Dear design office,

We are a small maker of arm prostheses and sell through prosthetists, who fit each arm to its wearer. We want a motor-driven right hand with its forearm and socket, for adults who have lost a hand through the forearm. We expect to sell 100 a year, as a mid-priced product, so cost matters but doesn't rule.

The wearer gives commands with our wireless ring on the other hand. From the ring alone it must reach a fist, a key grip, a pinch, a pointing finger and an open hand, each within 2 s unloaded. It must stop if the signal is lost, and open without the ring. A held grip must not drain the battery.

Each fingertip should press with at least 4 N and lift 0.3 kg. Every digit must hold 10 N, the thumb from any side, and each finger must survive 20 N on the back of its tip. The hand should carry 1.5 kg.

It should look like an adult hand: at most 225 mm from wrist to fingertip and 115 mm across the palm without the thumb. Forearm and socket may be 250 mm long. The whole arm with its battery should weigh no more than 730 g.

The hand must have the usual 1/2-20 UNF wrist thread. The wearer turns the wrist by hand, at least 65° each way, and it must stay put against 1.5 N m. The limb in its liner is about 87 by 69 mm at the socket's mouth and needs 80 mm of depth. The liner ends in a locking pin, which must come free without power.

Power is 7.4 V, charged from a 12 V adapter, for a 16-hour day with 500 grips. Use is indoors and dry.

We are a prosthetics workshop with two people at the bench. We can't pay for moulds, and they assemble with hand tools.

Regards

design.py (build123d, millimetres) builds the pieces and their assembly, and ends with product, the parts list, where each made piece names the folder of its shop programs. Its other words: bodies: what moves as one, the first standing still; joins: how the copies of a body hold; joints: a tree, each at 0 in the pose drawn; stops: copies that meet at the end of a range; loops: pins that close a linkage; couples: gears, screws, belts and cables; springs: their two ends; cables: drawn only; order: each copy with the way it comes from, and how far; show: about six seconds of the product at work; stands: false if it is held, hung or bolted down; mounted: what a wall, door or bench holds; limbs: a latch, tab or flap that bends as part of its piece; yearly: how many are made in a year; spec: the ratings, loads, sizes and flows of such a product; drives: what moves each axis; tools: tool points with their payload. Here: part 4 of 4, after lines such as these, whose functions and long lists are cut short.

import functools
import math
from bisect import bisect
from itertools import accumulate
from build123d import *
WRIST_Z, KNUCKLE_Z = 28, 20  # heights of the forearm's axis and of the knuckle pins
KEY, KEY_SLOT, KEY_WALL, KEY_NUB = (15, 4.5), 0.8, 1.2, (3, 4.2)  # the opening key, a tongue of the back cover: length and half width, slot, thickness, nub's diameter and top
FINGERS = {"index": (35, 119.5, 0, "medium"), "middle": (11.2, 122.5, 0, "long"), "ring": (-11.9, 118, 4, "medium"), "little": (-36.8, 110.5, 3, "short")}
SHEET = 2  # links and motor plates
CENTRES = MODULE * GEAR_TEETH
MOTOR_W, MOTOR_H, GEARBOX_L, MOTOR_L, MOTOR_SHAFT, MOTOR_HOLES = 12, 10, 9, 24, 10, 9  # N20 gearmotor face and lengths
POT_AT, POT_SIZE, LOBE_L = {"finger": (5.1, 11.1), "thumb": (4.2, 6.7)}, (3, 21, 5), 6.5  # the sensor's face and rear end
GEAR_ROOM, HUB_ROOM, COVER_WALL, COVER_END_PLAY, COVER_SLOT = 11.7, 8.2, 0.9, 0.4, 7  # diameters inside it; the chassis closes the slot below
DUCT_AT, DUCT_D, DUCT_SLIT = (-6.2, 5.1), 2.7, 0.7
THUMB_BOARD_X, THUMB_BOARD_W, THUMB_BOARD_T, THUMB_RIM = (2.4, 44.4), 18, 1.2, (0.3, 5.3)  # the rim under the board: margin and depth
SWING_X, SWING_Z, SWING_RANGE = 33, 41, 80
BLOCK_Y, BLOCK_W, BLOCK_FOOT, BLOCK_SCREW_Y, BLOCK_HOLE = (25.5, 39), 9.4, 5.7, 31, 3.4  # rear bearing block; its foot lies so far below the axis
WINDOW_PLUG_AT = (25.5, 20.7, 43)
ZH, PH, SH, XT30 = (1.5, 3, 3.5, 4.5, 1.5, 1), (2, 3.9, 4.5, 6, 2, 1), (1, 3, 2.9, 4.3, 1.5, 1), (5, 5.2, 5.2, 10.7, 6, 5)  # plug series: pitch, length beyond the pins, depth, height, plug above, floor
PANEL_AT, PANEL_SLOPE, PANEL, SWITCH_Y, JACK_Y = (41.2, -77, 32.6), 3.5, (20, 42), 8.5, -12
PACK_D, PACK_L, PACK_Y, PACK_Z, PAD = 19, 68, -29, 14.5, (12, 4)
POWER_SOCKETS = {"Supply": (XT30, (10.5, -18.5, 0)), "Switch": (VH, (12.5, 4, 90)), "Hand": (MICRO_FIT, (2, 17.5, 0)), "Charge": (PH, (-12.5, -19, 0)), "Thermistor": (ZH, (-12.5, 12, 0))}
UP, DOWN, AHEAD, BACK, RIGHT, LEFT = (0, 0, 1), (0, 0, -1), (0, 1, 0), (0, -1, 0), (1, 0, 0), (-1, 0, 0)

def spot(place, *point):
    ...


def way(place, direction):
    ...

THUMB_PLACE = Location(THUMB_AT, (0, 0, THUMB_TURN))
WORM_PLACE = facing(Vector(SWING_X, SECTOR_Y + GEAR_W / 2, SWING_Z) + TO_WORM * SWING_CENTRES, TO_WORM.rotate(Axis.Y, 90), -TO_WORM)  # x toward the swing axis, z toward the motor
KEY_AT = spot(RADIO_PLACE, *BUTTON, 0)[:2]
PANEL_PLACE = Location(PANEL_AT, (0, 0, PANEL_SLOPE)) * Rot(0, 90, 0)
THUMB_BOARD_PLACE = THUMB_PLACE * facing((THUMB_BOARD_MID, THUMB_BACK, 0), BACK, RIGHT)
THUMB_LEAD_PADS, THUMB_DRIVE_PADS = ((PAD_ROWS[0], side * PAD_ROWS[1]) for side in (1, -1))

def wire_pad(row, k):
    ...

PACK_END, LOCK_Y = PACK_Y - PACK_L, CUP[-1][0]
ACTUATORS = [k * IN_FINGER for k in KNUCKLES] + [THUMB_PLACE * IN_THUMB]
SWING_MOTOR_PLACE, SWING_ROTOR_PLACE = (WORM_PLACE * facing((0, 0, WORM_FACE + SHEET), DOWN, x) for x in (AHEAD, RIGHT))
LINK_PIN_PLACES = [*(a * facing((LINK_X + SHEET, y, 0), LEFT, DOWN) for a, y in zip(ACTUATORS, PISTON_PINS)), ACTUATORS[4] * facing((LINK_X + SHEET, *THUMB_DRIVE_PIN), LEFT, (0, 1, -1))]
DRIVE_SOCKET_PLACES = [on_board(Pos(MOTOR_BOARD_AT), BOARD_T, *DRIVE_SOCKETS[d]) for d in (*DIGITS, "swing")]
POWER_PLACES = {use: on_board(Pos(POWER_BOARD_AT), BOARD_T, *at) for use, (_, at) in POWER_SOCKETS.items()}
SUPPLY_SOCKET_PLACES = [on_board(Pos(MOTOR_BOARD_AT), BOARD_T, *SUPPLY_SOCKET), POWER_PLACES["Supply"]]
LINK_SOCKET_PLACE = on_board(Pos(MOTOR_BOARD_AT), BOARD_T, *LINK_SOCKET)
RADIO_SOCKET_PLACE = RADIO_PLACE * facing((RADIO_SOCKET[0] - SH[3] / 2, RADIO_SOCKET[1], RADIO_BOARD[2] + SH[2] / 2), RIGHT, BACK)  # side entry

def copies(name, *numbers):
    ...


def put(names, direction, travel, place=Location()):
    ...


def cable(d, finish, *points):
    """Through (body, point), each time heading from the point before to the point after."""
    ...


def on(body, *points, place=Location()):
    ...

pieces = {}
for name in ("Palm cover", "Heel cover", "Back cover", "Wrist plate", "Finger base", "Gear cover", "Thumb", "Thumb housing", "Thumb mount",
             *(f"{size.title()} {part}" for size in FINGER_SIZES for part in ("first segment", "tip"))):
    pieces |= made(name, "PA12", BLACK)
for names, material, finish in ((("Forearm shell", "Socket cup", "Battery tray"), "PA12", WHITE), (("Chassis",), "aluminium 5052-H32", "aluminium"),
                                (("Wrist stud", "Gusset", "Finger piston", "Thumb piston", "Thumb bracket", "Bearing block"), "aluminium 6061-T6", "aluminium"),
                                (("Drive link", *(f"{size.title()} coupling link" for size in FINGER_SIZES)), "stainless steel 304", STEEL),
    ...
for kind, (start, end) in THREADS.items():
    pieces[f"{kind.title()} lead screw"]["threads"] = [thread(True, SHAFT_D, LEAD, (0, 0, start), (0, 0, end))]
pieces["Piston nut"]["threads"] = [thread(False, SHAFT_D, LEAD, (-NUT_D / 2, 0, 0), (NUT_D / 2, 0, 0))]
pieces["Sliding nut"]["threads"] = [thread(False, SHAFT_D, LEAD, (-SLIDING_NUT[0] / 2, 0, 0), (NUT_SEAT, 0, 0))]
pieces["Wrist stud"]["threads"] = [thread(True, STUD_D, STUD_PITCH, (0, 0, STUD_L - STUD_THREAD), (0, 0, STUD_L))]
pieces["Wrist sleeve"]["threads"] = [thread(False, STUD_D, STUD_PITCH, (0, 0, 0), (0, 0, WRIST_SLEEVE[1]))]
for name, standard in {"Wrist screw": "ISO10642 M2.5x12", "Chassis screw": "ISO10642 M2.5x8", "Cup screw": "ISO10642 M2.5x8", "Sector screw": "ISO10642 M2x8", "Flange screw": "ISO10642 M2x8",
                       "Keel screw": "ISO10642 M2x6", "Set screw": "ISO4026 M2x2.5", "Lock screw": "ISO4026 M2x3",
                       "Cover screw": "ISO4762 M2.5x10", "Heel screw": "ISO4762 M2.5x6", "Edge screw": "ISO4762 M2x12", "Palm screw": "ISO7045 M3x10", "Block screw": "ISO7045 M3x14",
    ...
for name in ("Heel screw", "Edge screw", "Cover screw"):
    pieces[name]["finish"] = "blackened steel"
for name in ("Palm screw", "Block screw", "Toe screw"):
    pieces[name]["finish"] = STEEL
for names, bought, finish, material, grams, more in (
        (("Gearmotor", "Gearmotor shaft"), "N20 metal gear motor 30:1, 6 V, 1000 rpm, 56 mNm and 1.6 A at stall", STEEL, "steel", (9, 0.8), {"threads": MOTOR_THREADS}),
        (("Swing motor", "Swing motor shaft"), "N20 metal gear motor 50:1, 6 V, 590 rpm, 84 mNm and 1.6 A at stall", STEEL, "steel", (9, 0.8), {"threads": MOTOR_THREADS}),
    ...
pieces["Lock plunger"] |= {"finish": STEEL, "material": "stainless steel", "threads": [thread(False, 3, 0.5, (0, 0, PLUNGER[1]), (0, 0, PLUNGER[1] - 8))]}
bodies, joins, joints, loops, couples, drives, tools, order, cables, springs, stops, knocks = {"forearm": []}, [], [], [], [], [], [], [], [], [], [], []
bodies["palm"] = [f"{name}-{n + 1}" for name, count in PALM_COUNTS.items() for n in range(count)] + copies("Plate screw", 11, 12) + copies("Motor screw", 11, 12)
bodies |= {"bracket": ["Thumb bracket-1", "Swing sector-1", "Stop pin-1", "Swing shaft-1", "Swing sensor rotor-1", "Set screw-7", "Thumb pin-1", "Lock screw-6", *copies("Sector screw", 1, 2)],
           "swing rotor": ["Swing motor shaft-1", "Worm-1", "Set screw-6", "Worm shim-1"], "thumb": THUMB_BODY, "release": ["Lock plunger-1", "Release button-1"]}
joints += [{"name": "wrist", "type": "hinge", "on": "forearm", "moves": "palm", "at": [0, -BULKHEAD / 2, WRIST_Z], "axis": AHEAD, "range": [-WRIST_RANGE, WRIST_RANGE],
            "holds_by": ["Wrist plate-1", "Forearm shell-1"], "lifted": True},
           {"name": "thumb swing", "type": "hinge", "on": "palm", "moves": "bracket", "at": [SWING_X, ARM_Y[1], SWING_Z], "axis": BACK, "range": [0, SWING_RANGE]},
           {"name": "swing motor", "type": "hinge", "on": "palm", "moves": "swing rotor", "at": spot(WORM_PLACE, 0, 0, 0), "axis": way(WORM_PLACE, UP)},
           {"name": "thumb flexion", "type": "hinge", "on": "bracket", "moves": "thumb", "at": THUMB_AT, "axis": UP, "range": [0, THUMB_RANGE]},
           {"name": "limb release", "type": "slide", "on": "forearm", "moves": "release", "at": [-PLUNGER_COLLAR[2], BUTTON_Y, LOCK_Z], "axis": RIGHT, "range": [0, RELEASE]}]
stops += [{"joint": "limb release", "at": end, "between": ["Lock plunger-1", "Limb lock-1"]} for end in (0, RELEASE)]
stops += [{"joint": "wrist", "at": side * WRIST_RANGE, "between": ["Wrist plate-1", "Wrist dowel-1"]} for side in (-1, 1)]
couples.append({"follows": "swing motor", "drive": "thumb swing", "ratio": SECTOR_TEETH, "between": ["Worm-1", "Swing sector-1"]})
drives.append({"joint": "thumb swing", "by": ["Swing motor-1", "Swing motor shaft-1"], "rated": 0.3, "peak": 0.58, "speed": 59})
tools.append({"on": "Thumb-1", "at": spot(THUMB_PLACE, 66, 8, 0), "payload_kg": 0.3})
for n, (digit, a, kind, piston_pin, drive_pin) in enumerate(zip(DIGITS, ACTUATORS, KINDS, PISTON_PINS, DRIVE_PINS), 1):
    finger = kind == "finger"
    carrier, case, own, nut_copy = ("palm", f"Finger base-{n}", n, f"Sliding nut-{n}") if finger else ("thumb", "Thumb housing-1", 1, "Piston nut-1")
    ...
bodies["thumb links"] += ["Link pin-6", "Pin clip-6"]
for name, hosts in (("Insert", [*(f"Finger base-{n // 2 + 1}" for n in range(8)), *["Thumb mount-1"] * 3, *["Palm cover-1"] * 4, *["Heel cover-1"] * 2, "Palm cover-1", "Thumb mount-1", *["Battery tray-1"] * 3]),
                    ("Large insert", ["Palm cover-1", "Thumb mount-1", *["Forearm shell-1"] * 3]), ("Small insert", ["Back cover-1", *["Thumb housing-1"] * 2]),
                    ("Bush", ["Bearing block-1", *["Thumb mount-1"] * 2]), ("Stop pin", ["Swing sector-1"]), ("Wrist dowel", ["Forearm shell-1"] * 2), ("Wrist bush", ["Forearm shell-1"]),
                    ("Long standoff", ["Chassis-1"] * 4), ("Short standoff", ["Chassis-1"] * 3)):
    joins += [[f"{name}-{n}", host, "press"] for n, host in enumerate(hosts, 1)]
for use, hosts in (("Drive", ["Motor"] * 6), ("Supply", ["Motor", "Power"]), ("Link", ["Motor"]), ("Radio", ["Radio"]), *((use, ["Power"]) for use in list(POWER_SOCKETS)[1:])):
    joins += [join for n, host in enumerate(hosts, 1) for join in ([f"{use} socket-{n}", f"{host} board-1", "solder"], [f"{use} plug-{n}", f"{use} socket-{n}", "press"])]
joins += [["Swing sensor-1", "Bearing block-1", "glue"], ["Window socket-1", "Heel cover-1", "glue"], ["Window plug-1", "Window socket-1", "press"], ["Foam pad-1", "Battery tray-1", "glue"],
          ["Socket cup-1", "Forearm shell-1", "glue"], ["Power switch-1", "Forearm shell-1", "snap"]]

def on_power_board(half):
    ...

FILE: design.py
order += [
    {"group": "bracket", "steps": [{"put": ["Thumb bracket-1"]}, put("Swing sector-1", BACK, 5), put(copies("Sector screw", 1, 2), BACK, 10), put("Stop pin-1", BACK, 8)]},
    {"group": "thumb drive train", "steps": [{"put": ["@thumb actuator"]}, put("@bracket", LEFT, 15, THUMB_PLACE), put("Link pin-6", DOWN, 9, LINK_PIN_PLACES[5]), put("Pin clip-6", LEFT, 3.5, LINK_PIN_PLACES[5]),
                                             put(["Slide sensor-5", "Sensor slider-5"], RIGHT, 8, ACTUATORS[4])]},
    {"group": "thumb", "steps": [{"put": ["Thumb-1"]}, put("@thumb drive train", BACK, 35, THUMB_PLACE), put(copies("Keel screw", 1, 2), AHEAD, 12, THUMB_PLACE), put("Thumb pin-1", UP, 20),
                                 put("Lock screw-6", LEFT, 8), put("Thumb board-1", BACK, 5, THUMB_PLACE), put(copies("Thumb board screw", 1, 2, 3), BACK, 8, THUMB_PLACE), put("Inline plug-1", BACK, 10)]},
    {"group": "bearing block", "steps": [{"put": ["Bearing block-1"]}, put("Bush-1", AHEAD, 5), put(["Swing sensor-1", "Swing sensor rotor-1"], AHEAD, 4)]},
    {"group": "worm drive", "steps": [{"put": ["Swing motor-1", "Swing motor shaft-1"]}, put("Worm plate-1", DOWN, 12, WORM_PLACE), put(copies("Motor screw", 11, 12), DOWN, 6, WORM_PLACE),
                                      put("Worm shim-1", DOWN, 10, WORM_PLACE), put("Worm-1", DOWN, 10, WORM_PLACE), put("Set screw-6", RIGHT, 5, WORM_PLACE)]},
    {"group": "thumb unit", "steps": [
        {"put": ["Thumb mount-1"]}, put(copies("Insert", 9, 10, 11), DOWN, 6), put(["Large insert-2", "Insert-19"], UP, 6), put("Bush-2", BACK, 5), put("Bush-3", UP, 20, WORM_PLACE),
        put("@worm drive", UP, 20, WORM_PLACE), put(copies("Plate screw", 11, 12), UP, 10, WORM_PLACE),
        put("@thumb", RIGHT, 30, WORM_PLACE), put("Swing shaft-1", BACK, 20), put("Set screw-7", UP, 5), put("@bearing block", BACK, 16), put(["Block screw-1", "Toe screw-1"], UP, 16)]},
    {"group": "motor board", "steps": [{"put": ["Motor board-1"]}, put([*copies("Drive socket", *range(1, 7)), "Supply socket-1", "Link socket-1"], UP, 5)]},
    {"group": "radio board", "steps": [{"put": ["Radio board-1"]}, put("Radio socket-1", DOWN, 5), put("Radio plug-1", LEFT, 6)]},
    {"group": "palm cover", "steps": [{"put": ["Palm cover-1"]}, put(copies("Insert", 12, 13, 14, 15), DOWN, 6), put(["Insert-18", "Large insert-1"], UP, 6)]},
    {"group": "heel cover", "steps": [{"put": ["Heel cover-1"]}, put(copies("Insert", 16, 17), DOWN, 6), put("Window socket-1", UP, 9)]},
    {"group": "back cover", "steps": [{"put": ["Back cover-1"]}, put("Small insert-1", UP, 6)]},
    {"group": "power board", "steps": [{"put": ["Power board-1"]}, put(on_power_board("socket"), UP, 5)]},  # soldered and inspected on the bench, away from the cells
    # The power board's plugs are mated in the open, with the tray held under its hatch
    {"group": "battery tray", "steps": [{"put": ["Battery tray-1"]}, put(copies("Insert", 20, 21, 22), UP, 6), put("Foam pad-1", BACK, 75), put("Battery pack-1", BACK, 80), put("@power board", UP, 5),
                                        put(copies("Board screw", 8, 9, 10), UP, 7), put(on_power_board("plug"), UP, 12)]},
    {"group": "socket cup", "steps": [{"put": ["Socket cup-1"]}, put(["Limb lock-1", "Lock plunger-1"], AHEAD, 5), put(copies("Cup screw", 1, 2), BACK, 100)]},
    {"group": "forearm", "steps": [{"put": ["Forearm shell-1"]}, put(copies("Large insert", 3, 4, 5), DOWN, 15), put([*copies("Wrist dowel", 1, 2), "Wrist bush-1"], AHEAD, 10),
                                   put(["Power switch-1", "Charging jack-1"], UP, 20, PANEL_PLACE), put("Jack nut-1", DOWN, 11, PANEL_PLACE), put("@socket cup", BACK, 55), put("Release button-1", LEFT, 40)]},
    {"put": ["Chassis-1"]}, put(copies("Long standoff", 1, 2, 3, 4), DOWN, 12), put(copies("Short standoff", 1, 2, 3), UP, 7),
    put(copies("Gusset", 1, 2), UP, 35), put(copies("Flange screw", 1, 2, 3, 4), BACK, 10), put(copies("Chassis screw", *range(12, 20)), DOWN, 10),
    {"put": ["Wrist stud-1"], "from": AHEAD, "travel": 30}, put("Wrist plate-1", BACK, 30), put(copies("Wrist screw", *range(1, 7)), BACK, 14), put("Wrist sleeve-1", BACK, 22),
    put("@radio board", DOWN, 10), put(copies("Board screw", 5, 6, 7), DOWN, 7), put("@motor board", UP, 30), put(copies("Board screw", 1, 2, 3, 4), UP, 7),
    *(step for n, digit in enumerate(FINGERS, 1) for step in (put(f"@{digit}", UP, 30), put(copies("Chassis screw", 2 * n - 1, 2 * n), DOWN, 10))),
    put([*copies("Drive plug", 1, 2, 3, 4), "Supply plug-1", "Link plug-1"], UP, 11), put("@palm cover", UP, 40), put("@thumb unit", UP, 50), put(copies("Chassis screw", 9, 10, 11), DOWN, 10),
    put(copies("Drive plug", 5, 6), UP, 11),  # the second while the heel cover is held above, on its long lead
    put("@heel cover", UP, 45), put("Window plug-1", UP, 8), put("@back cover", DOWN, 30), put(copies("Cover screw", *range(1, 7)), DOWN, 25), put(["Palm screw-1", "Heel screw-1", "Edge screw-1"], UP, 22),
    put("@forearm", BACK, 25), *({"put": [name], "path": [[0, -16, 0], [0, 0, -45]]} for name in ("Wrist washer-1", "Disc spring-1", "Wrist nut-1")),
    put("@battery tray", DOWN, 55), put(copies("Tray screw", 1, 2, 3), DOWN, 20)]

# Supply rails
#   7.4 V: protected pack (8 A) -> power board with its 6.3 A fuse -> rocker switch (6 A), which cuts all drives -> through the wrist stud -> motor board.
#          XT30, VH and Micro-Fit plugs and 0.75 mm2 wire bear the 6 A of all six motors at their limits; the controller keeps them to 6 V by pulsing, and cuts each one off when it stalls.
#          The hand's two wires are drawn through the stud before their crimped contacts click into the plug, which passes nut and bulkhead.
#   12 to 24 V, 1 A: jack -> 2 A fuse and diode -> LT3652, which charges at 1 A to 8.4 V, only between 0 and 40 C by the pack's thermistor, and only with the rocker off.
#   3.3 V: regulator on the motor board, 50 mA, for the controller, the six potentiometers and, through the link lead, the radio board.
# Drives: index and middle on U2, ring and little on U1, thumb flexion and swing on U3 (DRV8833). Each five-way plug carries a motor's two wires and its
#   potentiometer's three, whose wiper goes to an analogue input of U4. The thumb's five run through the black sleeve, the in-line plug and the thumb board.
#   The radio board hears the wearer's control ring, a separate unit that is left out; all motion stops when its signal is lost. There are no brakes or fans.
#   A press on the key in the back cover opens the hand without the ring, and a long one pairs it. Under 6.6 V the hand only opens. The release button frees the wearer without power.
RED, ORANGE, YELLOW, GREEN, BROWN, DARK = (f"{colour} plastic" for colour in ("#c0281e", "#e0701a", "#e0b820", "#2f8a40", "#6b4226", "#202024"))


def into(place, series, x, rise=4.2, lean=(0, 0), body="palm"):
    """The last two points of a wire that drops into a plug."""
    top = series[3] + series[4]
    return on(body, (x + lean[0], lean[1], top + rise), (x, 0, top - 0.5), place=place)


# A finger's leads pass its gears in the cover's duct, and go on from there together, by these points, to their plug
LEAD_WAYS = {"index": [(26.5, 60.3, 33.1), (21, 58.4, 33.1), (14, 57.4, 32.8)], "middle": [(3.8, 62.5, 33.1), (0.5, 58, 33)], "ring": [(-13.7, 59.3, 31.7), (-13.3, 56.5, 31.3)],
             "little": [(-39, 50.8, 33), (-35, 48, 32.6), (-29.5, 47.6, 32)]}
for digit, a, place in zip(FINGERS, ACTUATORS, DRIVE_SOCKET_PLACES):
    starts = [[(4, 25.3, -CENTRES), (0, 25.7, -8), (-6.5, 24.6, -7.9), (-8.8, 21, -6.8), (-8.8, 16, -2.2), (-7.2, 10, 3.2), (-6.8, 4, 5.4)],
              [(-4, 25.3, -CENTRES), (-7, 24.5, -CENTRES), (-8.8, 21, -7.9), (-8.8, 15.4, -3), (-7.3, 9.6, 2.2), (-6.8, 4, 4.4)],
              [(6.6, POT_AT["finger"][1] + 0.3, 1.9), (6.1, 8.4, 3.3), (3.4, 6.2, 5.2), (-0.6, 4.8, 6), (-4.4, 2.2, 5.6)]]
    for start, (d, colour, x, z, pin) in zip(starts, ((0.9, RED, -0.65, 0.5, -1.5), (0.9, DARK, -0.65, -0.5, -3), (1.4, ORANGE, 0.55, 0, 1.5))):
        duct = [(DUCT_AT[0] + x, y, DUCT_AT[1] + z) for y in (-SHEET + 0.5, -SHEET - 2, -MOTOR_SHAFT + 1, -MOTOR_SHAFT - COVER_WALL)]
        beyond = [(px + x, py + x * (1 if digit == "little" else -1), pz + z) for px, py, pz in LEAD_WAYS[digit]]
        cables.append(cable(d, colour, *on("palm", *start, *duct, place=a), *on("palm", *beyond), *into(place, ZH, pin, 3.6, (0, -1.6 if digit == "little" else 1.6))))

for k, colour in enumerate((RED, DARK)):
    start = [(4, 25.3, -CENTRES), (5, 25.4, -12.6)] if k == 0 else [(-4, 25.3, -CENTRES), (0, 25.6, -12.9), (4.2, 24.9, -14), (5.4, 22.8, -14.4)]
    cables.append(cable(0.8, colour, *on("thumb", *start, place=ACTUATORS[4]), *on("thumb", (*wire_pad(THUMB_DRIVE_PADS, k), 0), place=THUMB_BOARD_PLACE)))
for k, colour in enumerate((BROWN, ORANGE, YELLOW)):
    run = [(x, y + 0.6 * (k - 1), z) for x, y, z in ((5.5, 27, -2.2), (5.4, 25.2, -6), (5.9, 24.9, -11.4))]
    cables.append(cable(0.6, colour, *on("thumb", *run, (6.3, 21.5 - 1.5 * k, -13.9 + 0.5 * k), place=ACTUATORS[4]), *on("thumb", (*wire_pad(THUMB_DRIVE_PADS, k + 2), 0), place=THUMB_BOARD_PLACE)))
for k, colour in enumerate((RED, RED, DARK, DARK, RED)):
    x, y = wire_pad(THUMB_LEAD_PADS, k)
    cables.append(cable(1.1, colour, *on("thumb", (x, y, THUMB_BOARD_T), (x - 0.6 * k, y, THUMB_BOARD_T + 3.4), place=THUMB_BOARD_PLACE),
                        *on("thumb", (67.5 + 0.9 * k, 42 + 0.6 * k, 52.6), (74 + 0.5 * k, 37 + 0.6 * k, 52.4), (78.2 + 0.6 * k, 33.2 + 0.6 * k, 52), (80 + 0.6 * k, 29.8 + 0.6 * k, 50.3))))
# The sleeve starts close to the swing axis, in the step of the bracket, so that it stays inside the window over the whole swing
cables.append(cable(4, "#2c2d33 rubber", *on("bracket", (32.5, 47.4, 47.8), (37.3, 46.3, 49.8), (41, 46.4, 54.5), (45, 49, 57.4), (50, 48.3, 57.3), (53.6, 44.5, 55)),
                    *on("thumb", (54.3, 39, 51.5), (56, 34, 49), (61.5, 34.8, 48), (68, 38.5, 48), (73.2, 37.5, 48))))
for k, colour in enumerate((YELLOW, ORANGE, RED, BROWN, DARK)):
    x, y, z = (-0.7, 0.5, 0.6, -0.6, 0)[k], (1.1, -0.1, -1.2, 0.5, -0.6)[k], (0.6, 1, 0.2, -0.7, -1)[k]
    cables.append(cable(1.2, colour, *into(DRIVE_SOCKET_PLACES[4], ZH, 3 - 1.5 * k, 4.2, (1, 1))[::-1], *on("palm", (14 + x, 33 + y, 38.5 + z), (22.5 + x, 35 + y, 42 + z), (24.4 + x, 38.5 + y, 47 + z)),
                        *on("bracket", (28.5 + x, 44 + y, 48.6 + z), (33, 47.4 + 0.8 * y, 47.9 + z))))
SWING_WIRES = [*((colour, [(21 - k, 37, 40.5), *(spot(SWING_MOTOR_PLACE, *p) for p in ((-7.2, 3 - 1.4 * k, -8), (-7.2, 2 - 1.4 * k, -22), (-5, 4 * k, -MOTOR_L - 1.6), (8 * k - 4, 0, -MOTOR_L - 1.3)))])
                 for k, colour in enumerate((DARK, BROWN))), *((colour, [(SWING_X - 5.5, BLOCK_Y[1] + 1, SWING_Z + 1.5 * k)]) for k, colour in enumerate((RED, RED, YELLOW)))]
for k, (colour, rest) in enumerate(SWING_WIRES):
    cables.append(cable(1.2, colour, *into(Pos(WINDOW_PLUG_AT), PH, 2 * k - 4, 3.4, (0.7 - 0.3 * k, 2))[::-1],
                        *on("palm", (25.4 + 1.1 * k, 30, 53.2), (25.8 + 0.6 * k, 35.5 + 0.3 * k, 50), (24.4 + 0.5 * k, 37.6 + 0.2 * k, 44.2 + 0.4 * k), *rest)))
# The window socket's lead is 85 long, and lies in a loop: the heel cover lifts 60 before it is unplugged
cables.append(cable(2, DARK, *on("palm", WINDOW_PLUG_AT, (23, 20.7, 37.5), (14, 22.5, 41), (2, 25.5, 44), (-10, 26.5, 43), (-15, 30, 38), (-9, 33.5, 34), (3, 33, 34.5)), *into(DRIVE_SOCKET_PLACES[5], ZH, 0, 5, (0, 2.5))))
for k, colour in enumerate((RED, DARK, YELLOW, GREEN)):
    off = k - 1.5
    cables.append(cable(0.7, colour, *on("palm", (off * SH[0], 0, SH[3] + SH[4] - 0.5), place=RADIO_SOCKET_PLACE),
                        *on("palm", *((x + 0.7 * off, y, z) for x, y, z in ((-29, 47, 6), (-34.5, 51.5, 11), (-34.5, 47, 21), (-32.5, 40, 29.5)))), *into(LINK_SOCKET_PLACE, ZH, off * ZH[0], 4.4, (1, 1.5))))
# The leads of hand, switch and jack lie in loops, long enough to plug them with the tray 55 out of its hatch; the hand's also takes the wrist's turn
for side, colour in ((1, RED), (-1, DARK)):
    pack, switch, hand, charge, thermistor = (into(POWER_PLACES[use], series, side * series[0] / 2, 4.6, lean, "forearm")[::-1]
                                              for (use, (series, _)), lean in zip(POWER_SOCKETS.items(), ((0, -3), (0, 3), (0, -3), (0, 3), (0, -3))))
    pair = lambda body, gap, *points: on(body, *((x + side * gap, y, z) for x, y, z in points))
    panel = lambda *points: on("forearm", *points, place=PANEL_PLACE)
    cables += [cable(1.8, colour, *hand, *pair("forearm", 1, (-4, -60, 54), (-13, -54, 52), (-12, -43, 47), (-2, -33, 37), (0, -25, 29.4)),
                     *pair("palm", 1, (0, -18, WRIST_Z), (0, 6, WRIST_Z), (0, 12.5, 29.6), (0.5, 15.5, 36)), *into(SUPPLY_SOCKET_PLACES[0], XT30, side * XT30[0] / 2, 4.6, (0, -2.5))),
               cable(1.8, colour, *pack, *pair("forearm", 1, (10.5, -96, 50), (10.5, -98, 38), (PACK_D / 2, PACK_END + 2, PACK_Z + PACK_D / 2))),
               cable(1.8, colour, *switch, *on("forearm", (3, -70 + side, 57), (8, -78 + side, 57), (19, -76 + side, 53), (22, -70 + 3 * side, 44)), *panel((-2, SWITCH_Y + 3.5 * side, -17.5))),
               cable(1.2, colour, *charge, *on("forearm", *((x, y + 0.7 * side, z) for x, y, z in ((-14, -76, 48), (-4, -72, 49), (6, -77, 46), (20, -80, 44), (22, -88, 38)))), *panel((0, JACK_Y + 1.5 * side, -14))),
               cable(0.8, BROWN, *thermistor, *pair("forearm", 0.5, (-17, -72, 42), (-18, -90, 40), (-14, -95, 32), (-PACK_D / 2, PACK_END + 2, PACK_Z + PACK_D / 2)))]


def grip(index, middle, ring, little, flexion, swing, seconds):
    return {"move": {**{f"{f} knuckle": v for f, v in zip(FINGERS, (index, middle, ring, little))}, **{f"{f} fold": 0 for f in FINGERS}, "thumb flexion": flexion, "thumb swing": swing}, "seconds": seconds}


product = {
    "name": "Prosthetic hand", "yearly": 100, "pieces": pieces, "bodies": bodies, "joins": joins, "joints": joints, "loops": loops, "couples": couples,
    "limbs": [{"name": "opening key", "of": "Back cover-1", "box": [[KEY_AT[0] + dx, KEY_AT[1] + side * (KEY[1] + KEY_SLOT / 2), z] for dx, side, z in ((-KEY[1] - KEY_SLOT / 2, -1, -1), (KEY[0], 1, 5))],
               "at": [KEY_AT[0] + KEY[0], KEY_AT[1], KEY_WALL], "axis": AHEAD, "range": [0, 0.8]}],
    "springs": springs, "stops": stops, "drives": drives, "tools": tools, "cables": cables, "order": order,
    "stands": False, "mounted": ["Socket cup-1"],  # the wearer's limb holds the cup; the liner, whose pin the lock catches, is fitted to each wearer and is left out
    "show": [grip(60, 62, 66, 70, 41, 30, 1.3), grip(88, 88, 88, 88, 25, 10, 0.55), grip(0, 88, 88, 88, 42, 10, 1.6), grip(0, 0, 0, 0, 0, SWING_RANGE, 1.6),
             grip(46, 42, 48, 54, 24, SWING_RANGE, 1), grip(0, 0, 0, 0, 0, 0, 1.4)],
    "spec": {"grams": 730, "volts": 7.4, "loads": [*({"on": tool["on"], "newtons": 10, "way": DOWN, "at": tool["at"]} for tool in tools), *knocks,
                                                   *({"on": "Thumb-1", "newtons": 10, "way": way(THUMB_PLACE, push), "at": tools[0]["at"]} for push in (BACK, AHEAD))]},
}
